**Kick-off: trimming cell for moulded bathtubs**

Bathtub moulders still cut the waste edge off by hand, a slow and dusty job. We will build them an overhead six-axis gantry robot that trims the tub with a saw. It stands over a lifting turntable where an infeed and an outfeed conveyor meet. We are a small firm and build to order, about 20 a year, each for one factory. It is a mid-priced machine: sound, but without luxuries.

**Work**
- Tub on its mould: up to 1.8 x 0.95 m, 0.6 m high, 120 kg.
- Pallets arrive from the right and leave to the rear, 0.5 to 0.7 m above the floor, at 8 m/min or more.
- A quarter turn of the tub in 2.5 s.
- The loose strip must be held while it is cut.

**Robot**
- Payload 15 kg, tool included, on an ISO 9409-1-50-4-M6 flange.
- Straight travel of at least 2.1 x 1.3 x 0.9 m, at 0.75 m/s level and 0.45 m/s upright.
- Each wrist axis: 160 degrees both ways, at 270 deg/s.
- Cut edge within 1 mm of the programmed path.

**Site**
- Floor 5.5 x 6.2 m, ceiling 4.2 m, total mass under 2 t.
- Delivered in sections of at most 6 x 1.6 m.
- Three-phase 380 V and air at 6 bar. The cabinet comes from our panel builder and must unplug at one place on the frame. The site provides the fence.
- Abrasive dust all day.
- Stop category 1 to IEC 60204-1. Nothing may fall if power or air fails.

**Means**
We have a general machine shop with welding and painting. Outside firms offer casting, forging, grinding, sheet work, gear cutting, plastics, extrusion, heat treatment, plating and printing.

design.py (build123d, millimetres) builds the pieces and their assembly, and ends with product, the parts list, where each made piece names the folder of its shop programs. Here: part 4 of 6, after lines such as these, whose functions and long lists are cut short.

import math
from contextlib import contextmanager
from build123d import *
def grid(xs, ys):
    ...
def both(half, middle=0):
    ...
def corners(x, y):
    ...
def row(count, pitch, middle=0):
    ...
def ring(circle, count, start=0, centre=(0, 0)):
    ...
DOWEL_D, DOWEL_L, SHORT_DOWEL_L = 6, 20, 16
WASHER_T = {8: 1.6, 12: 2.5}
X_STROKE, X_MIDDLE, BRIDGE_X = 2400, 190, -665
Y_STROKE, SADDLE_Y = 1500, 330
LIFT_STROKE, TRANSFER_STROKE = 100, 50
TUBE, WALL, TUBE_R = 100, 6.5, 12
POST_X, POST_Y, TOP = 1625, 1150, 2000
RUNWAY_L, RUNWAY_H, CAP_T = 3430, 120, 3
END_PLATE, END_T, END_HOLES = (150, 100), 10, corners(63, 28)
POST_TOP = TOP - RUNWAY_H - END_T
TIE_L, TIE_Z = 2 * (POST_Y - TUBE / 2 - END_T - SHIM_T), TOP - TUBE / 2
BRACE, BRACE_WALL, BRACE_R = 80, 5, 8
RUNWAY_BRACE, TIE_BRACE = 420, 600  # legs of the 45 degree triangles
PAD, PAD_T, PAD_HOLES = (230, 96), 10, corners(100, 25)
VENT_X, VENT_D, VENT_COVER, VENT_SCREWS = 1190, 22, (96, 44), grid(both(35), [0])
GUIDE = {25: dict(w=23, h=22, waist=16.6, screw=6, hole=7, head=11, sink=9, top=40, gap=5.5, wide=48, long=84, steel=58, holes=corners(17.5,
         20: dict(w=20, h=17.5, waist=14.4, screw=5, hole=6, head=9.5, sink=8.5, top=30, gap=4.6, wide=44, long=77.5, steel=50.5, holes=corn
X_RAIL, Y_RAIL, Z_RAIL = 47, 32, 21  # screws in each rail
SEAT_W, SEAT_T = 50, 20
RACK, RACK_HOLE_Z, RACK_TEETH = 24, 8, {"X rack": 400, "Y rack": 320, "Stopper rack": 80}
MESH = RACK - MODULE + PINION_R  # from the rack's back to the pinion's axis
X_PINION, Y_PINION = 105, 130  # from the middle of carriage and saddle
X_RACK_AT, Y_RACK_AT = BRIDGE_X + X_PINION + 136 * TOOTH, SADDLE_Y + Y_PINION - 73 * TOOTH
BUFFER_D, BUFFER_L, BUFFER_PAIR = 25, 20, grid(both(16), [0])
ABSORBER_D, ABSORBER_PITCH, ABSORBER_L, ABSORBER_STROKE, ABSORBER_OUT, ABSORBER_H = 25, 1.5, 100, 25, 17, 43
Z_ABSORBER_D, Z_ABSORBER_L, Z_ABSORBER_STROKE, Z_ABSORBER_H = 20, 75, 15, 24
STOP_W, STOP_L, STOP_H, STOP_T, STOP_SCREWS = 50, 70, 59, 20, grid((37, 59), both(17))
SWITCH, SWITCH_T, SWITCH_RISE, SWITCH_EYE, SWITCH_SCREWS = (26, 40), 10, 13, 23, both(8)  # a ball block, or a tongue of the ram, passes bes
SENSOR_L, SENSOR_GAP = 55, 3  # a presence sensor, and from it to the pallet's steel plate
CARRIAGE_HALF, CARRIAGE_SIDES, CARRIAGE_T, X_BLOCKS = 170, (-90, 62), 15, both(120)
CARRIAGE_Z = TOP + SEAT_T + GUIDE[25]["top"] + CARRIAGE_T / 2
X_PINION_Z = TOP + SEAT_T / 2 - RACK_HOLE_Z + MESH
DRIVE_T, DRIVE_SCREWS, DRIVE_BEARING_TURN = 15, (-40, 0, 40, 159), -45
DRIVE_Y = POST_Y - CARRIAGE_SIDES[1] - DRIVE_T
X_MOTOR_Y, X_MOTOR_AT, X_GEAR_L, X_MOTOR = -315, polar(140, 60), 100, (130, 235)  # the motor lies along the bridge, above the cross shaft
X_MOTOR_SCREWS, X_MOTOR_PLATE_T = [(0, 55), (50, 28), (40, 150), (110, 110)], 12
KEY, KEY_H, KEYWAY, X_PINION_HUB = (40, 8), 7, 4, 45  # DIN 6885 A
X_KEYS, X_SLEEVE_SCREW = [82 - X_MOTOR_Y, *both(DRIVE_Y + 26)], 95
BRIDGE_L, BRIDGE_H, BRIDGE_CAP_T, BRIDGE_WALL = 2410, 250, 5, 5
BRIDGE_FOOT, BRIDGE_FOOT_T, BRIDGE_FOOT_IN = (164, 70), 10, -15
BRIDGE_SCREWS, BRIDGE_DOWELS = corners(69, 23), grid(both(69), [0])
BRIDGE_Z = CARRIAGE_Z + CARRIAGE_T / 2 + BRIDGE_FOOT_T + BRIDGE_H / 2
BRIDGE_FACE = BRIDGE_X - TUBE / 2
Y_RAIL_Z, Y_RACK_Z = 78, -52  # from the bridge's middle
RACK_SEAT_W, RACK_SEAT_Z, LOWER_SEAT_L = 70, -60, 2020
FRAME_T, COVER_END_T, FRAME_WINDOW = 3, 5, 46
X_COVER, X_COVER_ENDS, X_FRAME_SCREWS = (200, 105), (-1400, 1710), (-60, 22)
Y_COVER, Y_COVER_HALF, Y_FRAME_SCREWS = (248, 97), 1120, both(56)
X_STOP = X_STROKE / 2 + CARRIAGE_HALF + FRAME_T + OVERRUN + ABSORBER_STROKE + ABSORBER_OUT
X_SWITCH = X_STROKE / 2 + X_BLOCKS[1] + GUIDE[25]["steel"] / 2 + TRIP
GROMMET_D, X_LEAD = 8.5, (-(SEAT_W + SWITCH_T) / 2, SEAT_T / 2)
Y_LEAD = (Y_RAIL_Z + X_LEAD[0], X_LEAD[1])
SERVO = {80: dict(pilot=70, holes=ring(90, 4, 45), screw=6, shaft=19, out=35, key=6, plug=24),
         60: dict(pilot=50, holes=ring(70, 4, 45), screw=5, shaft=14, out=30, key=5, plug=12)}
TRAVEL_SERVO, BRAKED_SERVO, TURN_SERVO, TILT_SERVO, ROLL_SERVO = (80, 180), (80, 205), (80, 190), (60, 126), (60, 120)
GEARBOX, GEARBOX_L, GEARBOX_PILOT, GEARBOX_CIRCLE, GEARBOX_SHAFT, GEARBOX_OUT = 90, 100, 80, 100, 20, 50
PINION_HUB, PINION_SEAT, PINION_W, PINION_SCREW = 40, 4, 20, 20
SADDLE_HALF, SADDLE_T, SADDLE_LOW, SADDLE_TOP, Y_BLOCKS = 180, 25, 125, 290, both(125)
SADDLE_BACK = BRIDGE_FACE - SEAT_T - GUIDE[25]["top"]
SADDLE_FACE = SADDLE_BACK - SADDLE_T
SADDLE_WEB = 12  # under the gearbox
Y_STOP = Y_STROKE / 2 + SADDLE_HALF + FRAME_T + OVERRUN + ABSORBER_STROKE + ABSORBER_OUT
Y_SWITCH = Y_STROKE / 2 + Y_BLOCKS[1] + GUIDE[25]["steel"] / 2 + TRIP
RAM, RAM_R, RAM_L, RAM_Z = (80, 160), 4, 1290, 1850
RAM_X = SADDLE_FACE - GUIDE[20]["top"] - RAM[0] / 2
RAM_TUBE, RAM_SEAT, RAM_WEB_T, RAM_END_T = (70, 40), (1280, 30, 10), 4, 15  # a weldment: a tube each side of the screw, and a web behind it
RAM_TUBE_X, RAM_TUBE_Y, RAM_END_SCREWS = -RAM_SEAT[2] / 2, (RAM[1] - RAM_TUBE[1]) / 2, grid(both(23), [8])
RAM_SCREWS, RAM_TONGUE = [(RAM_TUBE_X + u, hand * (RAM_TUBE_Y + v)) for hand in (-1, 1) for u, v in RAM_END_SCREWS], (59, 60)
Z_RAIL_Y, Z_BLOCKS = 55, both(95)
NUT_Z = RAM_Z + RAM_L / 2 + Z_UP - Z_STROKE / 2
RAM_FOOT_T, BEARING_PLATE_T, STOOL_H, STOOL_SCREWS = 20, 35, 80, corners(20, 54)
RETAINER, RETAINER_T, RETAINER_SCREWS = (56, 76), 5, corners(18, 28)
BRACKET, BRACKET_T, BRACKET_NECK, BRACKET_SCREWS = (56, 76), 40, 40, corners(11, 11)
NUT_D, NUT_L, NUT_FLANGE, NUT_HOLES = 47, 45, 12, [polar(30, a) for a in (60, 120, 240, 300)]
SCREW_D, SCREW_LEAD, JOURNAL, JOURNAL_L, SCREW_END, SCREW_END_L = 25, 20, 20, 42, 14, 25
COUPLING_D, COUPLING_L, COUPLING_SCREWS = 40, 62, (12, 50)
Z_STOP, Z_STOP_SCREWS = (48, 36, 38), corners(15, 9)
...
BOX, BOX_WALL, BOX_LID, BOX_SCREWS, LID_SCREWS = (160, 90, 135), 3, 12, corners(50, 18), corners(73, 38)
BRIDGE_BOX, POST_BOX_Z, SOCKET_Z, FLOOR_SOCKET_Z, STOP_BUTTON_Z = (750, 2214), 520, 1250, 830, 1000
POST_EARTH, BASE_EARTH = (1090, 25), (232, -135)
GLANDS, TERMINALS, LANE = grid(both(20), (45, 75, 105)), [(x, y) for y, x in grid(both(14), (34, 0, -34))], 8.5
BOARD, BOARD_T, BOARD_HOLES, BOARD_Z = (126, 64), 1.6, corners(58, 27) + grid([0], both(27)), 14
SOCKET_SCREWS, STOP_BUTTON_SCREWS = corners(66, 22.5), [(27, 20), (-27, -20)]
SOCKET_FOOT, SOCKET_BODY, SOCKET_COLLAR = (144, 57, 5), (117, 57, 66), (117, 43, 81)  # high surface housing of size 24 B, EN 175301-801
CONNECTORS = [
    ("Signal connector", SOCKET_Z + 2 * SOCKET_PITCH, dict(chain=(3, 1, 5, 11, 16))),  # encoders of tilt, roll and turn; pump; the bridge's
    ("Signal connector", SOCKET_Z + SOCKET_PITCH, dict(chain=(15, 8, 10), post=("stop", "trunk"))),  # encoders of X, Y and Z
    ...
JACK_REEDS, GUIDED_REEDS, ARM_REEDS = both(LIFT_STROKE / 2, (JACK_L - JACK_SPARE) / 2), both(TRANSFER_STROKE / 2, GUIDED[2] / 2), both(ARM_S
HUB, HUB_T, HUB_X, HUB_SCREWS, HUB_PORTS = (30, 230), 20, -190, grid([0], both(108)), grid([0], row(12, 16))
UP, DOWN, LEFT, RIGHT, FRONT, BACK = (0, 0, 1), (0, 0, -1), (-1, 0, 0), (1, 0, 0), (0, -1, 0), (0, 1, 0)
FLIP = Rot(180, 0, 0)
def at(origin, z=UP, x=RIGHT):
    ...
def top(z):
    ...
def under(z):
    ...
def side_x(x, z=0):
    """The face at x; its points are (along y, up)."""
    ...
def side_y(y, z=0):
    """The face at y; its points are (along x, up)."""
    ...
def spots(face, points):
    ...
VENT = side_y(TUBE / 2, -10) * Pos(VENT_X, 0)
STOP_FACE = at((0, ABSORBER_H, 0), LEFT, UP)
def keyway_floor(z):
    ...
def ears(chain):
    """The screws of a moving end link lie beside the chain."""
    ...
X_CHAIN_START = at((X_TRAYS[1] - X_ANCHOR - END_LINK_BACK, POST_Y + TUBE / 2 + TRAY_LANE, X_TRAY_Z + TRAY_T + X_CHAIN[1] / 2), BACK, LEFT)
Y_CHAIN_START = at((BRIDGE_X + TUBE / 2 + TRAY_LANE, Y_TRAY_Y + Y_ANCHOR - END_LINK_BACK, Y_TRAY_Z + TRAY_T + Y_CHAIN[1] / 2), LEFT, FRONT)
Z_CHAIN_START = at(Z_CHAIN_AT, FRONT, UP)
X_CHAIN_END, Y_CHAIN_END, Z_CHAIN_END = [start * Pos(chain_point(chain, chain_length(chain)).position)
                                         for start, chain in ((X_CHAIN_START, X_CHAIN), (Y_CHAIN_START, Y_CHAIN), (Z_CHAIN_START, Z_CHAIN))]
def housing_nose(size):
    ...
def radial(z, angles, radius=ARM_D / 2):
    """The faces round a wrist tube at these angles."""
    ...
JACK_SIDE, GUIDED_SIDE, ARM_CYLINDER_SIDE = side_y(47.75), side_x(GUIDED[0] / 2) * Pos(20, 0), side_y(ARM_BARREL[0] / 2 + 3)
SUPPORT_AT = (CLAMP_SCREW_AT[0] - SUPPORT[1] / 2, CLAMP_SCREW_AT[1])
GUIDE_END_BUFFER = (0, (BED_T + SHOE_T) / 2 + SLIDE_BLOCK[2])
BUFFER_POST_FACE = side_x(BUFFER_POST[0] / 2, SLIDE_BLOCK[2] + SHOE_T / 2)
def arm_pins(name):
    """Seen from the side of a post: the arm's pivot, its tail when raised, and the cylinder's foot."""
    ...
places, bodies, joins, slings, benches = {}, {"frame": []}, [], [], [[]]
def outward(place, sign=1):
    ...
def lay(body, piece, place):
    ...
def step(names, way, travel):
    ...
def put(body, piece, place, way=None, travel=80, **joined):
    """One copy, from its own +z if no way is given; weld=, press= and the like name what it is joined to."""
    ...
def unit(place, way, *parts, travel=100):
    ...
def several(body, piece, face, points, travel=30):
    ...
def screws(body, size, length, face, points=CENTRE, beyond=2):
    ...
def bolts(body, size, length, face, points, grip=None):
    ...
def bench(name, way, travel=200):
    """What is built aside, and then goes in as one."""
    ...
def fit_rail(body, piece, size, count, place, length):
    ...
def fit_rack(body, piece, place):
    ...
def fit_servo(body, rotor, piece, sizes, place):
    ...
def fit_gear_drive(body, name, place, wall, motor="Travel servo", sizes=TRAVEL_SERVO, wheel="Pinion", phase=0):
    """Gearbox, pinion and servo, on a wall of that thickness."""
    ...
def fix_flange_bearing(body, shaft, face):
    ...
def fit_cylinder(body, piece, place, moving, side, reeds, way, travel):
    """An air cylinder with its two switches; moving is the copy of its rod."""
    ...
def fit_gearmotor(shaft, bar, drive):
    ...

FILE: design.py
def fit_stop(body, place):
    """On a seat: x points away from the carriage, y up."""
    put(body, "Stop block", place, outward(place * side_y(1)))
    screws(body, 8, 35, place * at((0, STOP_T, 0), BACK), STOP_SCREWS)
    put(body, "Shock absorber", place * STOP_FACE * top(ABSORBER_OUT), travel=ABSORBER_L)
    put(body, "Absorber nut", place * STOP_FACE, travel=50)


def fit_side_switch(body, place):
    put(body, "Side limit switch", place, outward(place * side_y(1)))
    screws(body, 4, 20, place * top(SWITCH_T), grid(SWITCH_SCREWS, [0]))


def fit_presence_sensor(body, face, target):
    """It is screwed to its gap under a sole at that height, and locked from above."""
    put(body, "Presence sensor", face * top(target - SENSOR_GAP - face.position.Z))
    put(body, "Sensor nut", face)


def weld_leg(piece, x, y, height, weld):
    leg = put("frame", piece, at((x, y, (LEG_Z + height) / 2), FRONT, UP), UP, weld=weld)
    put("frame", "Leg cap", Pos(x, y, height), weld=[leg])
    put("frame", "Leg plate", Pos(x, y) * under(LEG_Z), weld=[leg])
    return leg


def weld_bar(piece, point, along, *ends):
    return put("frame", piece, at(point, UP, along), weld=ends)


def track_top(hand):
    """On a chain track: x points along the line, y outward."""
    return at((LINE_X + hand * TRACK_X, (IDLER_Y + SHAFT_Y) / 2, TRACK_TOP), UP, (0, -hand, 0))


def stand_root(hand, y, z):
    """Where a stand's bar ends on its flange."""
    return at((LINE_X + hand * STAND_ROOT, y, z), (hand, 0, 0), UP)


def build_conveyor_frame():
    legs, sides, low, high = {}, {}, [], []
    for k, y in enumerate(LEGS_Y):
        for hand in (-1, 1):
            x, ends = LINE_X + hand * LEG_X, []
            for z in (LOW_Z, HIGH_Z) if k else ():
                piece = "Short side bar" if k == 1 else "Drive side bar" if (y, z) == (LEGS_Y[-1], HIGH_Z) else "Side bar"
                sides[hand, k, z] = weld_bar(piece, (x, (y + LEGS_Y[k - 1]) / 2, z), BACK, legs[hand, k - 1])
                ends.append(sides[hand, k, z])
            if hand > 0:
                piece = "Idler bar" if k == 0 else "Cross bar" if y == LEGS_Y[-1] else "Upper cross bar"
                low.append(weld_bar("Cross bar", (LINE_X, y, LOW_Z), RIGHT, legs[-1, k]))
                high.append(weld_bar(piece, (LINE_X, y, CROSS_Z if k else HIGH_Z), RIGHT, legs[-1, k]))
                ends += [low[-1], high[-1]]
            legs[hand, k] = weld_leg("Conveyor leg", x, y, LEG_TOP, ends)
    bearers = [weld_bar("Lift bearer", (LINE_X, y, LOW_Z), RIGHT, sides[-1, 2, LOW_Z], sides[1, 2, LOW_Z]) for y in both(BEARER_Y)]
    for hand in (-1, 1):
        put("frame", "Cylinder shelf", Pos(LINE_X + hand * TRANSFER_X, 0) * under(LOW_Z - BAR / 2), weld=bearers)
        put("frame", "Chain track", track_top(hand) * top(-BAR / 2), weld=[legs[hand, k + 1] for k in range(BAYS)])
    put("frame", "Gearmotor plate", at((LINE_X + LEG_X + BAR / 2, SHAFT_Y, SHAFT_Z), RIGHT, BACK), weld=[sides[1, BAYS + 1, HIGH_Z]])
    put("frame", "End stop", at((LINE_X, LEGS_Y[-1] - BAR / 2, END_STOP_Z), FRONT), weld=[high[-1]])
    foot = Pos(LINE_X - TABLE_SENSOR, LEGS_Y[BAYS], CROSS_Z + BAR / 2) * Rot(0, 0, 180)
    stem = put("frame", "Sensor post", foot, weld=[high[BAYS]])
    put("frame", "Sensor plate", foot * top(SENSOR_POST_L), weld=[stem])
    for hand, k, points in ((1, 1, grid(STOPPER_STAND_Y, (LOW_Z, HIGH_Z))), (-1, 2, grid(CLAMP_STAND_Y, [HIGH_Z]))):
        for y, z in points:
            put("frame", "Stand pad", stand_root(hand, y, z) * top(-2 * PAD_T), weld=[sides[hand, k, z]])


def cross_axle(x, y=0):
    return at((x, y, CROSS_SHAFT_Z), FRONT)


def cross_track_top(y):
    return Pos((CROSS_IDLER_X + CROSS_SHAFT_X) / 2, y, CROSS_TRACK_TOP)


def build_cross_frame():
    (width, height), bars = CROSS_TRACK, {x: [] for x in CROSS_LEGS}
    with bench("cross frame", RIGHT):
        for side in (1, -1):
            y, legs = side * CROSS_Y, []
            for x in CROSS_LEGS:
                legs.append(put("frame", "Cross conveyor leg", at((x, y, (LEG_Z + CROSS_TRACK_TOP - height) / 2), FRONT, UP), UP, weld=bars[x]))
                put("frame", "Leg plate", Pos(x, y) * under(LEG_Z), weld=legs[-1:])
                bars[x] = bars[x] or [weld_bar("Cross conveyor bar", (x, 0, z), BACK, legs[-1]) for z in (LOW_Z, HIGH_Z)]
            track = put("frame", "Cross track", cross_track_top(y) * top(-height / 2), weld=legs)
            for z in both((width + IDLER_CHEEK_T) / 2):
                put("frame", "Idler cheek", cross_axle(CROSS_IDLER_X, y) * top(z), UP, weld=[track])
            put("frame", "Bearing cheek", cross_axle(CROSS_SHAFT_X, y - side * (width + BEARING_CHEEK_T) / 2), UP, weld=[track])
        put("frame", "Motor cheek", cross_axle(CROSS_SHAFT_X, MOTOR_PLATE_T / 2 - CROSS_MOTOR_Y), UP, weld=[track])
        for x in CROSS_SENSORS:
            put("frame", "Sensor lug", Pos(x, y - (width + SENSOR_LUG[1]) / 2, SENSOR_LUG_Z), FRONT, weld=[track])


def build_stands():
    near, far = both(STAND_SPAN / 2, STOPPER_AT[0])
    with bench("stopper stand", RIGHT):
        first = weld_leg("Stand leg", far, STOPPER_STAND_Y[0], DECK - CAP_T, [])
        rungs = [weld_bar(piece, (far, sum(STOPPER_STAND_Y) / 2, z), BACK, first) for piece, z in (("Stopper stand rung", LOW_Z), ("Bed rung stopper", HIGH_Z))]
        second, bars = weld_leg("Stand leg", far, STOPPER_STAND_Y[1], DECK - CAP_T, rungs), []
        for (y, leg), z in grid(zip(STOPPER_STAND_Y, (first, second)), (LOW_Z, HIGH_Z)):
            bars.append(weld_bar("Stopper stand bar", (far - (BAR + STOPPER_RAIL_L) / 2, y, z), RIGHT, leg))
            put("frame", "Stand flange", stand_root(1, y, z) * FLIP, weld=bars[-1:])
        weld_bar("Bed rung stopper", (near, sum(STOPPER_STAND_Y) / 2, HIGH_Z), BACK, *bars[1::2])
    with bench("clamp stand", LEFT):
        bars = [[], []]
        for x in both(STAND_SPAN / 2, CLAMP_AT[0]):
            first = weld_leg("Stand leg", x, CLAMP_STAND_Y[0], DECK - CAP_T, bars[0])
            rungs = [weld_bar(piece, (x, sum(CLAMP_STAND_Y) / 2, z), BACK, first) for piece, z in (("Clamp stand rung", LOW_Z), ("Bed rung clamp", HIGH_Z))]
            second = weld_leg("Stand leg", x, CLAMP_STAND_Y[1], DECK - CAP_T, bars[1] + rungs)
            if x < CLAMP_AT[0]:
                bars = [[weld_bar("Clamp stand bar", (CLAMP_AT[0], y, z), RIGHT, leg) for z in (LOW_Z, HIGH_Z)] for y, leg in zip(CLAMP_STAND_Y, (first, second))]
        weld_bar("Clamp stand rung", (CLAMP_AT[0], sum(CLAMP_STAND_Y) / 2, HIGH_Z), BACK, bars[0][1], bars[1][1])
        for y, leg in zip(CLAMP_STAND_Y, (first, second)):  # these take the clamp's push back to the table
            tie = weld_bar("Clamp stand tie", (LINE_X - STAND_ROOT - CLAMP_TIE_L / 2, y, HIGH_Z), RIGHT, leg)
            put("frame", "Stand flange", stand_root(-1, y, HIGH_Z) * FLIP, weld=[tie])
    for flange in places["Stand flange"]:
        bolts("frame", 8, 20, flange * FLIP, STAND_BOLTS)
    for k, plate in enumerate(places["Leg plate"]):
        x, y, _ = map(round, plate.position)
        with bench(f"foot {k + 1}", DOWN, 40):
            put("frame", "Anchor foot" if y in ANCHORED_LEGS or x in CROSS_LEGS[::2] else "Levelling foot", Pos(x, y))
            put("frame", "Nut M12", plate * top(LEG_PLATE_T), UP)


def build_lift(base, lift):
    put("frame", "Lift base", base)
    for x in both(JACK_X):
        fit_cylinder("frame", "Lift cylinder", base * Pos(x, 0, PLATE_T), lay("lift", "Lift cylinder rod", lift * Pos(x, 0)), JACK_SIDE, JACK_REEDS, UP, 50)
        screws("frame", 10, 30, base * Pos(x, 0) * FLIP, JACK_SCREWS)
    for bush in spots(base * top(PLATE_T), RODS):
        put("frame", "Ball bush", bush)
        screws("frame", 8, 25, bush * top(BUSH_FLANGE_T), BUSH_SCREWS)
    for turn in (0, 180):
        hub = base * Rot(0, 0, turn) * Pos(HUB_X, 0, PLATE_T)
        put("frame", "Sensor hub", hub)
        screws("frame", 4, 20, hub * top(HUB_T - 10), HUB_SCREWS)
    with bench("lift plate", UP, 400):
        put("lift", "Lift plate", lift)
        for rod in spots(lift * top(ROD_SEAT), RODS):
            put("lift", "Guide rod", rod, DOWN)
        screws("lift", 16, 35, lift * top(PLATE_T), RODS)
        unit(lift, DOWN, ("lift", "Slip ring"), ("table", "Slip ring rotor"))
        screws("lift", 5, 16, lift * under(-5), SLIP_SCREWS)
        fit_gear_drive("lift", "table", lift * Pos(*TABLE_DRIVE) * Rot(0, 0, -90), PLATE_T, "Braked servo", BRAKED_SERVO, "Table pinion", 180 / SLEW_PINION)
        unit(lift * top(PLATE_T), UP, ("lift", "Slewing inner ring"), ("table", "Slewing gear ring"))
        screws("lift", 8, 40, lift * top(PLATE_T + SLEW_H - 17), SLEW_INNER)
    screws("lift", 12, 30, lift * top(PLATE_T), grid(both(JACK_X), [0]))
    several("lift", "Stop collar", base * FLIP, RODS)
    screws("lift", 16, 35, base * under(-PLATE_T), RODS)


def build_positioner():
    base, table = Pos(LINE_X, 0, BASE_Z), Pos(LINE_X, 0, TABLE_Z)
    with bench("lift", UP, 400):
        build_lift(base, Pos(LINE_X, 0, LIFT_Z))
    bolts("frame", 10, 30, base * top(PLATE_T), BASE_BOLTS, PLATE_T + BAR_WALL)
    beams = [table * Rot(0, 0, turn) * Pos(0, BEAM_Y, PLATE_T + BRACE / 2) for turn in (0, 180)]
    with bench("turntable", UP):
        plate = put("table", "Turntable", table)
        for place in beams:
            put("table", "Table beam", place, weld=[plate])
    screws("table", 8, 30, table * top(PLATE_T), SLEW_OUTER)
    for place, piece in zip(beams, ("Locating pin", "Rest pad")):
        for rest in spots(place * top(BRACE / 2), grid(both(PIN_X), [0])):
            put("table", piece, rest)
            several("table", "Countersunk screw", rest * top(PIN_COLLAR), PIN_SCREWS)
        fit_presence_sensor("table", place * Pos(TABLE_SENSOR, 0, BRACE / 2), PALLET_Z - SOLE_T)


def build_transfer():
    middle, flanges = Pos(LINE_X, 0, TRANSFER_Z), []
    for hand in (-1, 1):
        seat_face = at((LINE_X + hand * TRANSFER_X, 0, LOW_Z - BAR / 2), UP, (hand, 0, 0))
        fit_cylinder("frame", "Transfer cylinder", seat_face, lay("transfer", "Transfer cylinder yoke", seat_face), GUIDED_SIDE, GUIDED_REEDS, UP, 100)
        screws("frame", 10, 22, seat_face * under(-SHELF_T), GUIDED_FOOT_SCREWS)
        with bench(f"transfer tie {hand:+}", UP, 40):
            tie = put("transfer", "Transfer tie", middle * at((hand * TRANSFER_X, 0, 0), UP, BACK))
            put("transfer", "Transfer pad", seat_face * top(GUIDED_H), DOWN, weld=[tie])
            for side in (-1, 1):
                flanges.append(middle * at((hand * TRANSFER_X, side * (TRANSFER_Y - BAR / 2 - 2 * PAD_T), 0), (0, side, 0), UP))
                put("transfer", "Stand flange", flanges[-1], weld=[tie])
        benches[0][-1]["path"] = [[0, 0, 40], [0, -1750, 0]]  # in between the cross bars, and down on the yoke
        screws("transfer", 10, 22, seat_face * top(GUIDED_H + SHELF_T), YOKE_SCREWS)
    for side, ends in zip((-1, 1), (flanges[::2], flanges[1::2])):
        deck = Pos(LINE_X, side * CROSS_Y, ROLLER_BEAM_TOP)
        with bench(f"transfer end {side:+}", UP, 400):
            beam = put("transfer", "Transfer beam", middle * Pos(0, side * TRANSFER_Y))
            uprights = []
            for flange in ends:
                post = Pos(flange.position.X, side * TRANSFER_Y)
                uprights.append(put("transfer", "Transfer upright", post * at((0, 0, (TRANSFER_LOW + ROLLER_BEAM_TOP - CAP_T) / 2), FRONT, UP), weld=[beam]))
                put("transfer", "Leg cap", post * top(ROLLER_BEAM_TOP - CAP_T), weld=uprights[-1:])
                put("transfer", "Stand pad", flange * top(PAD_T), outward(flange, -1), weld=uprights[-1:])
            carrier = put("transfer", "Roller beam", deck * top(-BAR / 2), weld=uprights)
            for hand in (-1, 1) if side < 0 else ():
                plate = deck * Pos(hand * (FLAG_X - SENSOR_REACH), -(BAR + SENSOR_PLATE[0]) / 2, -ARRIVAL_DROP) * Rot(0, 0, -90 * hand)
                put("transfer", "Sensor plate", plate, FRONT, weld=[carrier])
            put("transfer", "Roller rail", deck)
            screws("transfer", 5, 8, deck * top(ROLLER_RAIL_T), ROLLER_RAIL_SCREWS, beyond=40)
    for flange in flanges:
        several("transfer", "Washer M8", flange * FLIP, STAND_BOLTS)
        bolts("transfer", 8, 20, flange * under(-WASHER_T[8]), STAND_BOLTS)
    for plate in places["Sensor plate"][1:]:
        fit_presence_sensor("transfer", plate * Pos(0, SENSOR_REACH, SENSOR_PLATE_T), PALLET_Z + ON_ROLLERS - SOLE_T - TRANSFER_STROKE)


def build_conveyor_drive():
    shaft = at((LINE_X, SHAFT_Y, SHAFT_Z), RIGHT, BACK)
    outboard = {1: shaft, -1: shaft * Rot(0, 180, 0)}
    with bench("drive shaft", UP):
        bar = put("conveyor shaft", "Drive shaft", shaft)
        for end in outboard.values():
            hub = end * top(CHAIN_X) * Rot(0, 180, 0)
            wheel = put("conveyor shaft", "Drive sprocket", hub, outward(end), 260)
            put("conveyor shaft", "Spring pin", hub * side_y(25, HUB_PIN) * top(-50), press=[bar, wheel])
            unit(end * top(LEG_X), outward(end), ("frame", "Pillow block"), ("conveyor shaft", "Pillow block insert"), travel=200)
            put("conveyor shaft", "Short set screw", end * side_y(SHAFT_D / 2 + 6, LEG_X + INSERT_SCREW))
    for hand in outboard:
        bolts("frame", 10, 30, Pos(LINE_X + hand * LEG_X, SHAFT_Y, DECK + 15), grid([0], PILLOW_BOLTS), 15 + BAR_WALL)
    fit_gearmotor("conveyor shaft", bar, shaft * top(LEG_X + BAR / 2 + MOTOR_PLATE_T))
    several("frame", "Buffer", places["End stop"][0] * top(PLATE_T), BUFFER_PAIR)
    fit_presence_sensor("frame", places["Sensor plate"][0] * Pos(0, SENSOR_REACH, SENSOR_PLATE_T), PALLET_Z - SET_DOWN - SOLE_T)
    for hand, idler in ((1, "right idler"), (-1, "left idler")):
        put("frame", "Side guide", track_top(hand) * Pos(0, SIDE_GUIDE_X - TRACK_X) * Rot(0, 0, 180))
        several("frame", "Wear strip", track_top(hand) * top(SIDE_GUIDE_T), grid(row(STRIPS, TRACK_L / STRIPS), [0]))
        several("frame", "Countersunk screw", track_top(hand) * top(SIDE_GUIDE_T + STRIP_T), STRIP_SCREWS)
        for y in LEGS_Y[1:-1]:
            shoe = at((LINE_X + hand * SKID_X, y, CROSS_Z + BAR / 2), UP, (hand, 0, 0))
            put("frame", "Return shoe", shoe, FRONT)
            several("frame", "Countersunk screw", shoe * top(SKID[2]), grid(SKID_SCREWS, [0]))
        block = at((LINE_X + hand * IDLER_BLOCK_X, FRONT_Y, DECK), RIGHT, BACK)
        put("frame", "Idler block", block, UP)
        screws("frame", 8, 16, block * side_y(-BAR_WALL), grid(IDLER_BOLTS, [0]), beyond=BAR)
        axle = at((LINE_X + hand * CHAIN_X, IDLER_Y, SHAFT_Z), RIGHT, BACK)
        unit(axle, UP, ("frame", "Idler bearing"), (idler, "Idler sprocket"))
        screws("frame", AXLE, 100, Pos(LINE_X, IDLER_Y) * side_x(hand * (2 * CHAIN_X - IDLER_BLOCK_X - IDLER_BLOCK[2] / 2), SHAFT_Z))
        put("frame", "Nut M16", Pos(LINE_X, IDLER_Y) * side_x(hand * (IDLER_BLOCK_X - IDLER_BLOCK[2] / 2), SHAFT_Z) * FLIP)
        put("frame", "Nut M10", block * side_x(IDLER_BLOCK[0] - BAR / 2) * Pos(PILLOW_H, 0), UP)
        bolts("frame", 10, JACK_BOLT, block * side_x(AXLE_X + AXLE / 2 + JACK_BOLT), [(PILLOW_H, 0)])  # threaded to its head; it pushes the axle out against the chain
        benches[0].append({"put": [lay("frame", "Conveyor chain", axle)], "in_place": "opened"})

def build_cross_drive():
    shaft, half = cross_axle(CROSS_SHAFT_X), CROSS_TRACK[0] / 2
    hubs = [end * top(CROSS_Y) for end in (shaft, shaft * Rot(0, 180, 0))]
    bearings = [hub * top(-half - BEARING_CHEEK_T) * Rot(0, 180, 0) for hub in hubs]
    wheels = [put("cross shaft", "Drive sprocket", hub, UP, 130) for hub in hubs]
    for face in bearings:
        unit(face, outward(face), ("frame", "Flange bearing"), ("cross shaft", "Flange bearing insert"))
    bar = put("cross shaft", "Cross drive shaft", shaft, BACK, 1500)
    for face, hub, wheel in zip(bearings, hubs, wheels):
        fix_flange_bearing("frame", "cross shaft", face)
        put("cross shaft", "Spring pin", hub * side_y(25, HUB_PIN) * top(-50), press=[bar, wheel])
    fit_gearmotor("cross shaft", bar, shaft * top(CROSS_MOTOR_Y))
    for lug in places["Sensor lug"]:
        fit_presence_sensor("frame", lug * top(SENSOR_PLATE_T), CROSS_TOP + CROSS_RUNNER[2] - SOLE_T)
    for side, idler in ((-1, "front idler"), (1, "rear idler")):
        for guide in spots(cross_track_top(side * CROSS_Y), grid(row(CHAIN_GUIDES, CROSS_TRACK_L / CHAIN_GUIDES), [0])):
            put("frame", "Chain guide", guide)
            several("frame", "Countersunk screw", guide * top(CHAIN_GUIDE_T + RIDGE[1]), grid(STRIP_HOLES, [0]))
        axle = cross_axle(CROSS_IDLER_X, side * CROSS_Y)
        unit(axle, UP, ("frame", "Idler bearing"), (idler, "Idler sprocket"))
        for z in both(half - IDLER_SPACER[1] / 2):
            put("frame", "Idler spacer", axle * top(z), UP)
        screws("frame", AXLE, 100, axle * top(half + IDLER_CHEEK_T))
        put("frame", "Nut M16", axle * under(-half - IDLER_CHEEK_T))
        benches[0].append({"put": [lay("frame", "Cross chain", axle)], "in_place": "opened"})


def build_slide(name, point, bolts_across):
    """Bed, rods and carriage; gives the bed's top and the post's foot."""
    body, p, bed = name.lower(), PUSHER[name], Pos(*point, DECK + BED_T)
    shoe, ends = Pos(point[0] + p["home"], point[1], SHOE_TOP), [bed * side_x(x, -BED_T / 2) for x in both(BED[0] / 2)]
    buffers = [end * Pos(*GUIDE_END_BUFFER) * FLIP for end in ends]
    with bench(body + " bed", UP):
        put("frame", name + " bed", bed)
        for rod in spots(bed, grid([0], SLIDE_RODS)):
            put("frame", "Slide rod", rod)
            screws("frame", 5, 16, rod * top(SLIDE_FOOT[1]), SLIDE_ROD_SCREWS)
            for x in p["blocks"]:
                put(body, "Slide block", rod * Pos(p["home"] + x, 0), RIGHT, BED[0] / 2 - p["home"] - x)
        if name == "Stopper":
            fit_rack("frame", "Stopper rack", bed * at((STOPPER_RACK_X, STOPPER_RACK_Y, RACK / 2), FRONT))
        else:
            stop = bed * Pos(BUFFER_POST_X, 0)
            put("frame", "Buffer post", stop)
            screws("frame", 8, 25, stop * under(-BED_T), BUFFER_POST_SCREWS)
            buffers[0] = stop * BUFFER_POST_FACE
        for end in ends:
            put("frame", "Guide end", end)
            screws("frame", 5, 20, end * top(GUIDE_END_T), BED_SCREWS)
    bolts("frame", 8, 25, bed, grid(both(STAND_SPAN / 2), bolts_across), BED_T + BAR_WALL)
    for place in buffers:
        put("frame", "Buffer", place, travel=15)
    foot = shoe * Rot(0, 0, p["heading"])
    with bench(body + " carriage", UP):
        plate = put(body, name + " shoe", shoe)
        post = put(body, name + " post", foot, weld=[plate])
        put(body, "Post cap", foot * top(p["post"]), weld=[post])
        if name == "Stopper":
            pivot, _, heel = arm_pins(name)
            put(body, "Cylinder lug", foot * side_y(0) * Pos(*heel), weld=[post])
            for z in both((BRACE + FORK_T) / 2):
                put(body, "Fork cheek", foot * side_y(0) * Pos(*pivot, z), UP, weld=[post])
        else:
            put(body, "Nut plate", bed * at((p["home"] - PLATE_T / 2, CLAMP_SCREW_AT[1], SUPPORT_Z), LEFT, UP), BACK, weld=[plate, post])
    for block in spots(shoe, grid(p["blocks"], SLIDE_RODS)):
        screws(body, 6, 22, block, SLIDE_BLOCK_SCREWS)
    return bed, foot


def build_arm(name, foot):
    body, side, (pivot, tail, heel) = name.lower(), foot * side_y(0), arm_pins(name)
    arm = side * Pos(*pivot) * Rot(0, 0, PUSHER[name]["lean"])
    with bench(body + " arm", UP):
        bar = put(body + " arm", "Blocking arm", arm)
        hub = put(body + " arm", "Arm hub", arm, weld=[bar])
        for end in (top(PIVOT_HUB[1] / 2), under(-PIVOT_HUB[1] / 2)):
            put(body + " arm", "Pivot bush", arm * end, press=[hub])
        put(body + " arm", "Buffer", arm * side_x(PUSHER[name]["reach"]))
    put(body, "Pivot screw", arm * top(-BRACE / 2 - FORK_T), travel=120)
    put(body, "Nut M10", arm * under(-BRACE / 2 - FORK_T), travel=20)
    barrel = side * Pos(*heel, (LEVER_T + EYE_W) / 2) * Rot(0, 0, math.degrees(math.atan2(tail[1] - heel[1], tail[0] - heel[0]))) * at((0, 0, 0), RIGHT, BACK)
    fit_cylinder(body + " barrel", "Arm cylinder", barrel, lay(body + " rod", "Arm cylinder rod", barrel), ARM_CYLINDER_SIDE, ARM_REEDS, outward(side), 60)
    for carrier, point in ((body, heel), (body + " arm", tail)):
        put(carrier, "Eye screw", side * Pos(*point, LEVER_T / 2), travel=32)


def build_clamp():
    bed, foot = build_slide("Clamp", CLAMP_AT, CLAMP_BOLTS)
    head, nut = bed * at((*CLAMP_SCREW_AT, SUPPORT_Z), LEFT, UP), places["Nut plate"][0]
    shaft = head * Rot(0, 0, 90)
    with bench("clamp drive", LEFT, 260):
        step([lay("clamp screw", "Clamp screw", shaft * top(-CLAMP_SCREW_L)), lay("clamp", "Clamp ball nut", nut)], LEFT, 0)
        unit(head, LEFT, ("frame", "Screw support"), ("clamp screw", "Screw support ring"))
        put("clamp screw", "Bearing nut", head * top(28))
        put("clamp screw", "Coupling", shaft * top(JOURNAL_L))
        fit_servo("frame", "clamp screw", "Travel servo", TRAVEL_SERVO, shaft * under(SUPPORT[1]))
        for d, z in zip((SCREW_END, SERVO[80]["shaft"]), COUPLING_SCREWS):
            put("clamp screw", "Set screw", shaft * side_y(-d / 2 - 10, JOURNAL_L + z))
    screws("frame", 8, 20, bed * Pos(*SUPPORT_AT, SUPPORT_FOOT[1]), SUPPORT_SCREWS)
    screws("clamp", 6, 25, nut * top(NUT_FLANGE), NUT_HOLES)
    put("clamp", "Buffer", foot * side_x(BRACE / 2, PUSHER_PAD_Z))


def build_stopper():
    bed, foot = build_slide("Stopper", STOPPER_AT, STOPPER_BOLTS)
    shoe = places["Stopper shoe"][0]
    flange = bed * Pos(PUSHER["Stopper"]["home"] + STOPPER_PINION_X, HANGER_AT[1], STOPPER_MOTOR_Z)
    put("stopper", "Motor hanger", shoe * Pos(*HANGER_AT, -SHOE_T - HANGER_L), DOWN)
    screws("stopper", 8, 25, shoe * Pos(*HANGER_AT), HANGER_SCREWS)
    with bench("stopper drive", DOWN, 55):
        unit(flange, DOWN, ("stopper", "Stopper gear motor"), ("stopper", "Stopper motor cowl"), ("stopper pinion", "Stopper motor shaft"))
        put("stopper", "Motor disc", flange)
        screws("stopper", 6, 20, flange * top(MOTOR_DISC_T), ring(GEARBOX_CIRCLE, 4, 45))
        put("stopper pinion", "Pinion", flange)
        put("stopper pinion", "Set screw", flange * side_y(PINION_HUB / 2, PINION_SCREW), travel=12)
    screws("stopper", 8, 25, flange * Pos(HANGER_X, 0) * FLIP, HANGER_SCREWS)
    build_arm("Stopper", foot)


def build_gantry_frame():
    for hand, side in corners(1, 1):
        floor = Pos(hand * POST_X, side * POST_Y)
        piece = "Supply post" if hand == side == 1 else "Left hand post" if hand == side else "Right hand post"
        with bench(f"post {hand:+} {side:+}", UP):
            foot = put("frame", "Foot plate", floor)
            tube = put("frame", piece, floor * Rot(0, 0, 90 + 90 * hand), weld=[foot])
            put("frame", "End plate", floor * top(POST_TOP), weld=[tube])
    for side, piece in ((-1, "Front runway"), (1, "Rear runway")):
        y = side * POST_Y
        with bench(piece.lower(), UP):
            tube = put("frame", piece, at((0, y, TOP - RUNWAY_H / 2), UP, (-side, 0, 0)))
            put("frame", "Runway seat", at((X_MIDDLE, y, TOP + SEAT_T / 2), (0, 0, -side)), UP, weld=[tube])  # stitch welds
            for hand, end in zip((-1, 1), X_COVER_ENDS):
                put("frame", "Runway cap", Pos(0, y) * side_x(hand * RUNWAY_L / 2, TOP - RUNWAY_H / 2), weld=[tube])
                put("frame", "X cover end", across_runway(side, end + hand * COVER_END_T / 2), UP, weld=[tube])
        for x in both(POST_X):
            screws("frame", 8, 20, Pos(x, y) * under(POST_TOP), END_HOLES)
    for x in both(POST_X):
        ends = [Pos(x, 0) * side_y(y, TIE_Z) for y in both(TIE_L / 2)]
        with bench(f"tie {x:+}", DOWN):
            tube = put("frame", "Tie", at((x, 0, TIE_Z), UP, BACK))
            for end in ends:
                put("frame", "End plate", end, weld=[tube])
        for end in ends:
            put("frame", "Tie shim", end * top(END_T), UP, 120)
            screws("frame", 8, 20, end * FLIP, END_HOLES)
    put("frame", "Vent cover", places["Rear runway"][0] * VENT)
    screws("frame", 5, 12, places["Vent cover"][0] * top(CAP_T), VENT_SCREWS)
    for hand, side in corners(1, 1):
        for piece, leg, beam, inward in (("Runway brace", RUNWAY_BRACE, RUNWAY_H, (-hand, 0, 0)), ("Tie brace", TIE_BRACE, TUBE, (0, -side, 0))):
            knee = at((hand * POST_X, side * POST_Y, TOP - beam - PAD_T), UP, inward) * Pos(TUBE / 2 + PAD_T, 0)
            pads = [knee * at((0, 0, -leg), RIGHT, UP), knee * at((leg, 0, 0), DOWN)]
            with bench(f"{piece.lower()} {hand:+} {side:+}", Vector(inward) + DOWN, 60):
                tube = put("frame", piece, knee * at((leg / 2, 0, -leg / 2), BACK, (1, 0, 1)))
                for pad in pads:
                    put("frame", "Brace pad", pad * FLIP, weld=[tube])
            for pad in pads:
                bolts("frame", 8, 20, pad, PAD_HOLES)


def across_runway(side, x):
    """On a runway's top: x points inward, y up."""
    return at((x, side * POST_Y, TOP), (-side, 0, 0), (0, -side, 0))


def across_bridge(y):
    """On the bridge's guide face: x points up, y away from it."""
    return at((BRIDGE_FACE, y, BRIDGE_Z), FRONT, UP)


def bridge_foot(side):
    return Pos(BRIDGE_X, side * (POST_Y - BRIDGE_FOOT_IN), CARRIAGE_Z + CARRIAGE_T / 2)


def build_x_axis(side):
    y, inward = side * POST_Y, (0, -side, 0)
    fit_rail("frame", "X rail", 25, X_RAIL, Pos(X_MIDDLE, y, TOP + SEAT_T), 25)
    fit_rack("frame", "X rack", at((X_RACK_AT, y, X_PINION_Z - MESH), UP, (-side, 0, 0)) * Pos(0, (SEAT_W + RACK) / 2))
    for x in reversed(X_BLOCKS):
        put("bridge", "X block", Pos(BRIDGE_X + x, y, TOP + SEAT_T), LEFT, 640 + x)
    for hand in (-1, 1):
        fit_stop("frame", at((X_MIDDLE + hand * X_STOP, y, TOP + SEAT_T), (0, -hand, 0), (hand, 0, 0)))
        if side > 0:
            fit_side_switch("frame", Pos(X_MIDDLE + hand * X_SWITCH, y) * side_y(SEAT_W / 2, TOP + SEAT_T / 2))
    with bench(f"x carriage {side:+}", UP):
        plate = put("bridge", "Carriage plate", at((BRIDGE_X, y, CARRIAGE_Z), (0, 0, -side)))
        for place in spots(bridge_foot(side) * top(-11), BRIDGE_DOWELS) if side > 0 else ():
            put("bridge", "Dowel", place, press=[plate])
    for x in X_BLOCKS:
        screws("bridge", 6, 22, Pos(BRIDGE_X + x, y, CARRIAGE_Z + CARRIAGE_T / 2), GUIDE[25]["holes"])
    for hand in (-1, 1):
        put("bridge", "X cover frame", across_runway(side, BRIDGE_X + hand * (CARRIAGE_HALF + FRAME_T / 2)), (hand, 0, 0))
        screws("bridge", 5, 12, at((BRIDGE_X + hand * (CARRIAGE_HALF + FRAME_T), y, CARRIAGE_Z), (hand, 0, 0), inward), grid(X_FRAME_SCREWS, [0]))


def fix_hub(place, z):
    put("x shaft", "Short set screw", place * side_x(SHAFT_D / 2 - KEYWAY + KEY_H + 6, z), travel=12)
    put("x shaft", "Set screw", place * side_y(X_PINION_HUB / 2, z), travel=12)


def build_x_drive():
    with bench("x drive", UP):
        put("x shaft", "X shaft", X_SHAFT)
        put("x shaft", "Parallel key", X_SHAFT * keyway_floor(X_KEYS[0]))
        unit(X_SHAFT * top(-X_MOTOR_Y), FRONT, ("bridge", "X gear motor"), ("x shaft", "X gear motor sleeve"), travel=850)
        fix_hub(X_SHAFT * top(-X_MOTOR_Y), X_SLEEVE_SCREW)
        for hand, turn in ((1, Pos()), (-1, FLIP)):
            wall = X_SHAFT * top(hand * DRIVE_Y)
            end, bearing = wall * turn, wall * Rot(0, 0, DRIVE_BEARING_TURN) * turn * FLIP
            unit(bearing, outward(end), ("bridge", "Flange bearing"), ("x shaft", "Flange bearing insert"))
            put("x shaft", "Parallel key", X_SHAFT * keyway_floor(hand * X_KEYS[-1]))
            put("bridge", "Drive plate", wall * top(hand * DRIVE_T / 2), outward(end))
            fix_flange_bearing("bridge", "x shaft", bearing)
            put("x shaft", "X pinion", end)
            fix_hub(end, PINION_SCREW)
    for side in (-1, 1):
        screws("bridge", 8, 30, at((BRIDGE_X, side * DRIVE_Y, CARRIAGE_Z), (0, -side, 0)), grid(DRIVE_SCREWS, [0]))


def build_bridge():
    face = at((BRIDGE_FACE, 0, BRIDGE_Z), LEFT, FRONT)
    with bench("bridge", UP):
        tube = put("bridge", "Bridge", Pos(BRIDGE_X, 0, BRIDGE_Z))
        put("bridge", "Upper seat", face * Pos(0, Y_RAIL_Z), weld=[tube])  # stitch welds
        put("bridge", "Lower seat", face * Pos(0, RACK_SEAT_Z), weld=[tube])
        for side in (-1, 1):
            cap = put("bridge", "Bridge cap", Pos(BRIDGE_X, 0) * side_y(side * BRIDGE_L / 2, BRIDGE_Z), weld=[tube])
            put("bridge", "Bridge foot", bridge_foot(side), DOWN, weld=[tube])
            put("bridge", "Y cover end", across_bridge(side * (Y_COVER_HALF + COVER_END_T / 2)), LEFT, weld=[tube])
        put("bridge", "X motor plate", X_SHAFT * top(-X_MOTOR_Y), RIGHT, weld=[tube])
        put("bridge", "X chain shelf", Pos(BRIDGE_X, BRIDGE_L / 2 + BRIDGE_CAP_T, X_CHAIN_END.position.Z - X_CHAIN[1] / 2 - X_SHELF_T), BACK, weld=[cap])
    for hole in spots(places["X motor plate"][0], X_MOTOR_SCREWS):
        put("bridge", "Washer M8", hole * under(-X_MOTOR_PLATE_T))
        screws("bridge", 8, 25, hole * under(-X_MOTOR_PLATE_T - WASHER_T[8]))
    for side in (-1, 1):
        several("bridge", "Washer M8", bridge_foot(side) * top(BRIDGE_FOOT_T), BRIDGE_SCREWS, BRIDGE_H)
        screws("bridge", 8, 25, bridge_foot(side) * top(BRIDGE_FOOT_T + WASHER_T[8]), BRIDGE_SCREWS, beyond=BRIDGE_H)
        fit_side_switch("bridge", face * Pos(-side * Y_SWITCH, Y_RAIL_Z) * side_y(-SEAT_W / 2, SEAT_T / 2))
    fit_rack("bridge", "Y rack", at((BRIDGE_FACE - SEAT_T - RACK / 2, Y_RACK_AT, BRIDGE_Z + Y_RACK_Z), UP, BACK))
    for z in both(Y_RAIL_Z):
        fit_rail("bridge", "Y rail", 25, Y_RAIL, face * Pos(0, z, SEAT_T), 25)
        for y in Y_BLOCKS:
            put("saddle", "Y block", face * Pos(-SADDLE_Y - y, z, SEAT_T), BACK, 720 - y)
    for side in (-1, 1):
        fit_stop("bridge", at((BRIDGE_FACE - SEAT_T, side * Y_STOP, BRIDGE_Z + Y_RAIL_Z), (0, 0, side), (0, side, 0)))


def weld_ram(foot):
    web, tubes = put("ram", "Ram web", foot * at((RAM_WEB_T - RAM[0] / 2, 0, RAM_L / 2), RIGHT, UP)), []
    for hand in (-1, 1):
        place = foot * Pos(RAM_TUBE_X, hand * RAM_TUBE_Y)
        tubes.append(put("ram", "Ram tube", place, (0, hand, 0), weld=[web]))  # stitch welds, here and on the seat
        put("ram", "Ram seat", place * at((RAM_TUBE[0] / 2, 0, RAM_L / 2), RIGHT, (0, 0, hand)), weld=tubes[-1:])
        for end, z in ((-1, RAM_END_T), (1, RAM_L - RAM_END_T)):
            put("ram", "Ram end", place * at((0, 0, z), (0, 0, end), (hand * end, 0, 0)), weld=tubes[-1:])
    put("ram", "Wrist pad", foot * side_x(-RAM[0] / 2, TURN_Z - RAM_Z), weld=tubes)


def build_ram_and_saddle():
    foot, saddle = Pos(RAM_X, SADDLE_Y, RAM_Z), at((SADDLE_BACK, SADDLE_Y, BRIDGE_Z), LEFT, FRONT)
    head, nut, back = foot * top(RAM_L), Pos(RAM_X, SADDLE_Y, NUT_Z), at((SADDLE_BACK, SADDLE_Y, NUT_Z), RIGHT, BACK)
    coupling = head * top(JOURNAL_L) * Rot(0, 0, 90)
    with bench("ram and saddle", LEFT):
        weld_ram(foot)
        for y in both(Z_RAIL_Y):
            fit_rail("ram", "Z rail", 20, Z_RAIL, foot * at((RAM[0] / 2, y, RAM_L / 2), RIGHT, UP), 16)
            for z in Z_BLOCKS:
                put("saddle", "Z block", nut * at((RAM[0] / 2, y, z), RIGHT, UP), UP, 1000)
        with bench("ball screw", UP, RAM_L + 30):
            screw, _ = step([lay("z screw", "Ball screw", foot * Rot(0, 0, 90)), lay("saddle", "Ball nut", nut * top(BRACKET_T / 2))], UP, 0)
            put("saddle", "Nut bracket", nut, DOWN, 560)
            screws("saddle", 6, 25, nut * top(BRACKET_T / 2 + NUT_FLANGE), NUT_HOLES)
            fit_folding("Upper screw bellows", "ram", "saddle", nut * top(BRACKET_T / 2 + NUT_FLANGE), UP, glue=["Ball nut-1", "Bearing retainer-1"])
            fit_folding("Lower screw bellows", "ram", "saddle", foot, DOWN, glue=["Ball nut-1", "Ram foot-1"])
            with bench("thrust bearing", UP):
                put("ram", "Bearing plate", head)
                for z in (14, 0):
                    unit(head * top(z), DOWN, ("ram", "Thrust outer ring"), ("z screw", "Thrust inner ring"))
                put("ram", "Bearing retainer", head * FLIP)
                screws("ram", 5, 16, head * under(-RETAINER_T), RETAINER_SCREWS)
            put("z screw", "Bearing nut", head * top(28))
            _, tail = unit(foot * top(-12), DOWN, ("ram", "Tail outer ring"), ("z screw", "Tail inner ring"))
            joins.append([tail, screw, "press"])  # on a k5 journal, drawn at its nominal size
        screws("ram", 6, 40, head * top(BEARING_PLATE_T - 7), RAM_SCREWS)
        put("ram", "Ram foot", foot * top(-RAM_FOOT_T), DOWN)
        screws("ram", 6, 25, foot * under(7 - RAM_FOOT_T), RAM_SCREWS)
        put("z screw", "Coupling", coupling)
        put("z screw", "Set screw", coupling * side_y(-SCREW_END / 2 - 10, COUPLING_SCREWS[0]))
        put("ram", "Motor stool", head * top(BEARING_PLATE_T))
        screws("ram", 6, 50, head * top(BEARING_PLATE_T + STOOL_H - 42), STOOL_SCREWS)
        fit_servo("ram", "z screw", "Braked servo", BRAKED_SERVO, head * top(BEARING_PLATE_T + STOOL_H) * Rot(0, 0, 90) * FLIP)
        put("z screw", "Set screw", coupling * side_y(-SERVO[80]["shaft"] / 2 - 10, COUPLING_SCREWS[1]))
        with bench("saddle", RIGHT, 260):
            put("saddle", "Saddle", saddle)
            for hand in (-1, 1):
                stop = at((SADDLE_FACE - Z_ABSORBER_H, SADDLE_Y, NUT_Z + hand * Z_STOP_Z), (0, 0, hand), (0, hand, 0))
                put("saddle", "Z stop", stop, LEFT)
                screws("saddle", 6, 40, back * Pos(0, hand * Z_STOP_Z), Z_STOP_SCREWS)
                fit_side_switch("saddle", at((SADDLE_FACE, SADDLE_Y, NUT_Z + hand * Z_SWITCH), LEFT, (0, -hand, 0)))
                put("saddle", "Z shock absorber", stop * top(Z_STOP[1] / 2 + ABSORBER_OUT), travel=Z_ABSORBER_L)
                put("saddle", "Z absorber nut", stop * under(-Z_STOP[1] / 2), travel=40)
            fit_gear_drive("saddle", "y", at((SADDLE_BACK - SADDLE_WEB, SADDLE_Y + Y_PINION, BRIDGE_Z + Y_RACK_Z + MESH), RIGHT, BACK), SADDLE_WEB)
        screws("saddle", 5, 30, back, [(y + v, z + u) for y, z in grid(both(Z_RAIL_Y), Z_BLOCKS) for u, v in GUIDE[20]["holes"]])
        screws("saddle", 6, 40, back, BRACKET_SCREWS)
    for block in spots(saddle * top(SADDLE_T - 7), grid(Y_BLOCKS, both(Y_RAIL_Z))):
        screws("saddle", 6, 25, block, GUIDE[25]["holes"])
    for side in (-1, 1):
        put("saddle", "Y cover frame", across_bridge(SADDLE_Y + side * (SADDLE_HALF + FRAME_T / 2)), (0, side, 0))
        screws("saddle", 5, 12, at((SADDLE_BACK - SADDLE_T / 2, SADDLE_Y + side * (SADDLE_HALF + FRAME_T), BRIDGE_Z), (0, side, 0), UP), grid(Y_FRAME_SCREWS, [0]))


def fit_wrist_drive(name, body, moves, housing, size, sizes, plugs):
    w, reducer, rotor = WAVE[size], housing * top(HOUSING_T / 2), name.lower() + " rotor"
    put(body, name + " housing", housing)
    unit(reducer * Rot(0, 0, plugs), outward(housing), (body, name + " reducer"), (moves, name + " output"), (rotor, name + " wave generator"))
    screws(body, w["screw"], 20 if size > 20 else 16, reducer * top(w["flange"]), w["holes"])
    fit_servo(body, rotor, name + " servo", sizes, housing * top(-HOUSING_T / 2) * Rot(0, 0, plugs))
    return reducer * top(w["face"] - RECESS)


def fix_tube(body, root, tube):
    for face in radial(PLUG_SCREW_Z, PLUG_DOWELS):
        put(body, "Short dowel", root * face * top(-SHORT_DOWEL_L), travel=20, press=[tube])
    for face in radial(PLUG_SCREW_Z, PLUG_SCREWS):
        put(body, "Countersunk screw", root * face, travel=18)


def fit_clip(body, piece, face):
    put(body, piece, face, travel=30)
    screws(body, 5, 8, face * top(CLIP_T))


def build_wrist(turn):
    output = fit_wrist_drive("Turn", "ram", "column", turn, 25, TURN_SERVO, 180)
    for name, body, moves, tube, housing, size, sizes, neck, plugs in (
            ("Tilt", "column", "forearm", "Wrist column", at((TURN_X, SADDLE_Y, TILT_Z), RIGHT, BACK), 25, TILT_SERVO, TILT_NECK, 0),
            ("Roll", "forearm", "tool", "Forearm", at((ROLL_X, SADDLE_Y, TILT_Z), FRONT, UP), 20, ROLL_SERVO, ROLL_NECK, 0)):
        put(body, "Output plug", output)
        screws(body, 4, 35, output * top(PLUG_L), WAVE[25]["taps"])
        spigot, root = output, housing * side_y(neck)
        with bench(name.lower() + " drive", outward(spigot), 60):
            output = fit_wrist_drive(name, body, moves, housing, size, sizes, plugs) * Rot(0, 0, 90)
            for place in spots(root * top(-10), NECK_DOWELS):
                put(body, "Dowel", place, press=[name + " housing-1"])
            put(body, "Neck plug", root)
            screws(body, 6, 40, root * top(PLUG_L), NECK_SCREWS)
            put(body, tube, root * top(PLUG_FLANGE))
            fix_tube(body, root, tube + "-1")
        fix_tube(body, spigot, tube + "-1")
    for angle, z in COLUMN_CLIPS:
        fit_clip("column", "Column clip", places["Wrist column"][0] * radial(z, [angle])[0] * Rot(0, 0, angle))
    for angle, z in FOREARM_CLIPS:
        fit_clip("forearm", "Forearm clip", places["Forearm"][0] * radial(z, [angle])[0])
    fit_clip("forearm", "Saw lead clip", places["Roll housing"][0] * side_x(housing_nose(20)) * Pos(*ROLL_CLIP) * Rot(0, 0, -90))


def build_tool():
    face = at(FLANGE_AT, FRONT)
    flange = put("tool", "Tool flange", face * top(-FLANGE_T))
    screws("tool", 4, 20, face * top(-5), WAVE[20]["taps"])
    put("tool", "Centring ring", face * top(-FLANGE_DEPTH))
    put("tool", "Dowel", face * Pos(*FLANGE_PIN, -11), press=[flange])
    put("tool", "Spindle seat", SPINDLE_CLAMP, FRONT)
    screws("tool", 6, 25, face * top(13), FLANGE_HOLES)
    with bench("saw", FRONT):
        motor, *_ = unit(SPINDLE, UP, ("tool", "Saw spindle"), ("tool", "Spindle fan cowl"), ("saw", "Saw arbor"))
        collet = put("saw", "Collet", SPINDLE * top(COLLET_Z), DOWN)
        put("saw", "Collet nut", SPINDLE * top(COLLET_Z), DOWN)
        put("saw", "Saw blade", SPINDLE * top(BLADE_Z), DOWN, clamp=[collet])
    put("tool", "Spindle cap", SPINDLE_CLAMP * Rot(0, 0, 180), FRONT, clamp=[motor])
    screws("tool", 6, 30, SPINDLE_CLAMP * side_y(-16), CLAMP_SCREWS)
    fit_clip("tool", "Saw lead clip", SPINDLE_CLAMP * side_x(SEAT_HALF) * Pos(*SEAT_CLIP) * Rot(0, 0, 180))

def build_cable_ways():
    tower = at((TOWER_X, SADDLE_Y + TOWER_W / 2, TOWER_Z), LEFT, FRONT)
    roof = Pos(TOWER_X - TOWER_DEPTH / 2, SADDLE_Y, TOWER_Z + TOWER_L / 2)
    with bench("tower", UP):
        hood = put("saddle", "Tower", tower)
        put("saddle", "Tower cap", roof, weld=[hood])
    for side in (-1, 1):
        screws("saddle", 6, 16, at((SADDLE_BACK - SADDLE_T / 2, SADDLE_Y + side * TOWER_W / 2, 0), (0, side, 0), UP), grid(TOWER_SCREWS, [0]))
    unit(roof * top(TOWER_CAP_T), UP, ("saddle", "Grease pump"), ("saddle", "Grease cartridge"))
    screws("saddle", 5, 12, roof * top(TOWER_CAP_T + 6), PUMP_SCREWS)
    for piece, place, points in (("Y chain shelf", at((TOWER_X, Y_SHELF_Y, Y_SHELF_Z), RIGHT, DOWN), Y_SHELF_SCREWS),
                                 ("Z chain guide", at((Z_CHAIN_AT[0] + Z_CHAIN[1] / 2 + ANGLE_T, SADDLE_Y - TOWER_W / 2, Z_GUIDE_Z), FRONT, LEFT), Z_GUIDE_SCREWS)):
        put("saddle", piece, place)
        screws("saddle", 5, 12, place * top(ANGLE_T), points)
    put("saddle", "Cable cleat", at((TOWER_X - CLEAT_AT[1], SADDLE_Y + TOWER_W / 2, TOWER_Z + CLEAT_AT[0]), BACK))
    screws("saddle", 5, 20, places["Cable cleat"][0] * top(CLEAT_H), grid(CLEAT_SCREWS, [0]))
    put("ram", "Z chain arm", at((Z_CHAIN_END.position.X + Z_CHAIN[1] / 2, SADDLE_Y - RAM[1] / 2, Z_ARM_Z), FRONT))
    screws("ram", 5, 12, Pos(RAM_X, SADDLE_Y, RAM_Z) * side_y(-RAM[1] / 2 - ANGLE_T), Z_ARM_SCREWS)
    for body, tray in [("frame", at((x, POST_Y + TUBE / 2, X_TRAY_Z), UP, BACK)) for x in X_TRAYS] + [("bridge", Pos(BRIDGE_X + TUBE / 2, Y_TRAY_Y, Y_TRAY_Z))]:
        put(body, "Chain tray", tray, outward(tray * side_x(1)))
        screws(body, 6, 12, tray * side_x(TRAY_T), grid(TRAY_SCREWS, [TRAY_SCREW_Z]))
    for body, box in (("bridge", at((BRIDGE_X + TUBE / 2, *BRIDGE_BOX), RIGHT, BACK)), ("frame", POST_BACK * Pos(POST_BOX_Z, 0))):
        case = put(body, "Junction box", box)
        put(body, "Blanking plug", box * side_x(BOX[0] / 2 + 18) * Pos(*GLANDS[2]), press=[case])  # the gland's nut squeezes it
        several(body, "Sealing washer", box * top(BOX_WALL), BOX_SCREWS, 150)
        screws(body, 5, 12, box * top(BOX_WALL + 1), BOX_SCREWS)
        put(body, "Sensor board", box * top(BOARD_Z), travel=150)
        screws(body, 3, 8, box * top(BOARD_Z + BOARD_T), BOARD_HOLES)
        put(body, "Junction box lid", box * top(BOX[2]))
        screws(body, 4, 20, box * top(BOX[2] + BOX_LID), LID_SCREWS)
    put("frame", "Blanking plug", box * side_x(BOX[0] / 2 + 18) * Pos(*GLANDS[4]), press=[case])
    for piece, z, _ in CONNECTORS:
        put("frame", piece, POST_BACK * Pos(z, 0))
        screws("frame", 5, 12, POST_BACK * Pos(z, 0, SOCKET_FOOT[2]), SOCKET_SCREWS)
    for stud in (POST_BACK * Pos(*POST_EARTH), Pos(LINE_X, 0) * Pos(*BASE_EARTH, BASE_Z + PLATE_T)):  # on bare metal
        put("frame", "Earth lug", stud)
        screws("frame", 6, 10, stud * top(1))
    unit(POST_BACK * Pos(STOP_BUTTON_Z, 0), BACK, ("frame", "Stop station"), ("frame", "Stop button"))
    screws("frame", 4, 20, POST_BACK * Pos(STOP_BUTTON_Z, 0, 12), STOP_BUTTON_SCREWS)
    for axis, fixed, moving, start, end in (("X", "frame", "bridge", X_CHAIN_START, X_CHAIN_END), ("Y", "bridge", "saddle", Y_CHAIN_START, Y_CHAIN_END),
                                            ("Z", "saddle", "ram", Z_CHAIN_START, Z_CHAIN_END)):
        for body, place, piece, across in ((fixed, start, "End link ", END_LINK_ACROSS), (moving, end, "Towing link ", ears(CHAINS[axis]))):
            floor = place * at((0, 6 - CHAINS[axis][1] / 2, 0), BACK)
            put(body, piece + axis, place, outward(floor))
            in_tray = piece + axis in ("End link X", "End link Y")
            screws(body, 5, 16 if in_tray else 12, floor, grid([-END_LINK_BACK], across))
            if in_tray:
                several(body, "Lock nut M5", floor * under(-6 - TRAY_T), grid([-END_LINK_BACK], across))
        put(fixed, "Cable drag chain " + axis, start, outward(start * side_x(1)), snap=[f"End link {axis}-1"])


def fit_folding(piece, fixed, moving, place, way, **joined):
    slings.append([put(fixed, piece, place, way, **joined), fixed, moving])


def build_bellows():
    for body, piece, lead in (("frame", "X cover end", X_LEAD), ("bridge", "Y cover end", Y_LEAD)):
        for place in places[piece]:
            put(body, "Grommet", place * Pos(*lead), travel=20)
    for k, side in enumerate((-1, 1)):
        for n, piece, x in ((2 * k + 1, "left", X_COVER_ENDS[0]), (2 * k + 2, "right", BRIDGE_X + CARRIAGE_HALF + FRAME_T)):
            fit_folding("Folding bellows " + piece, "frame", "bridge", at((x, side * POST_Y, TOP), RIGHT, BACK), UP, glue=[f"X cover end-{n}", f"X cover frame-{n}"])
    for n, piece, y in ((1, "front", SADDLE_Y - SADDLE_HALF - FRAME_T), (2, "rear", Y_COVER_HALF)):
        fit_folding("Folding bellows " + piece, "bridge", "saddle", across_bridge(y), LEFT, glue=[f"Y cover end-{n}", f"Y cover frame-{n}"])


X_SHAFT = at((BRIDGE_X + X_PINION, 0, X_PINION_Z), FRONT)
POST_BACK = at((POST_X, POST_Y + TUBE / 2, 0), BACK, UP)
CHAINS = {"X": X_CHAIN, "Y": Y_CHAIN, "Z": Z_CHAIN}
FLANGE_AT = (ROLL_X, SADDLE_Y - HOUSING_T / 2 - WAVE[20]["face"] + RECESS - FLANGE_T, TILT_Z)
SPINDLE_CLAMP = Pos(ROLL_X, FLANGE_AT[1] - SPINDLE_BACK, TILT_Z)
SPINDLE = SPINDLE_CLAMP * top(-SPINDLE_DROP)


def build():
    build_conveyor_frame()
    build_cross_frame()
    build_stands()
    build_positioner()
    build_transfer()
    build_conveyor_drive()
    build_cross_drive()
    build_clamp()
    build_stopper()
    build_gantry_frame()
    build_x_axis(-1)
    build_x_axis(1)
    build_x_drive()
    build_bridge()
    build_ram_and_saddle()
    turn = at((TURN_X, SADDLE_Y, TURN_Z), DOWN, BACK)
    with bench("wrist", LEFT, 350):
        build_wrist(turn)
    screws("ram", 6, 25, turn * side_y(TURN_OUT - TURN_EAR) * FLIP, TURN_SCREWS)
    build_tool()
    build_cable_ways()
    build_bellows()
    deck = Pos(LINE_X, 0, PALLET_Z + PLY)
    with bench("pallet", UP):
        put("pallet", "Pallet board", deck * FLIP)
        for hand in (-1, 1):
            runner = at((LINE_X + hand * CHAIN_X, 0, PALLET_Z), DOWN, (0, hand, 0))
            put("pallet", "Runner", runner)
            several("pallet", "Short wood screw", runner * top(RUNNER_T), grid(RUNNER_SCREWS, [0]), 60)
            runner = Pos(LINE_X, hand * CROSS_Y) * under(PALLET_Z)
            put("pallet", "Cross runner", runner)
            several("pallet", "Short wood screw", runner * top(CROSS_RUNNER[2]), CROSS_RUNNER_SCREWS, 60)
        for piece, middles, holes in (("Pallet sole", SOLES, SOLE_SCREWS), ("Round eye", EYES[:1], EYE_SCREWS), ("Slotted eye", EYES[1:], EYE_SCREWS)):
            for place in spots(deck * under(-PLY), middles):
                put("pallet", piece, place)
                several("pallet", "Short wood screw", place * top(SOLE_T), holes, 60)
        for turn in (0, 180):
            put("pallet", "Batten", deck * Rot(0, 0, turn) * Pos(0, BATTEN_Y))
        several("pallet", "Wood screw", deck * under(-PLY), grid(PALLET_SCREWS, both(BATTEN_Y)), 60)
        board = put("pallet", "Fixture board", deck * top(BATTEN[2]))
        for place in spots(deck * top(BATTEN[2] + PLY - PEG_SEAT), PEGS):
            put("pallet", "Mould peg", place, press=[board])
        several("pallet", "Wood screw", deck * top(BATTEN[2] + PLY), FIXTURE_SCREWS, 60)
        put("pallet", "Mould stop", deck * Pos(*MOULD_STOP_AT, BATTEN[2] + PLY))
        several("pallet", "Medium wood screw", places["Mould stop"][0] * top(MOULD_STOP[2]), MOULD_STOP_SCREWS, 60)


def copies(piece, shape):
    return [place * shape for place in places[piece]]


# ======== Cables
def mark(body, place, sign=1):
    """A cable's point at that place, heading along its z."""
    return [body, [round(v, 1) for v in place.position], outward(place, sign)]
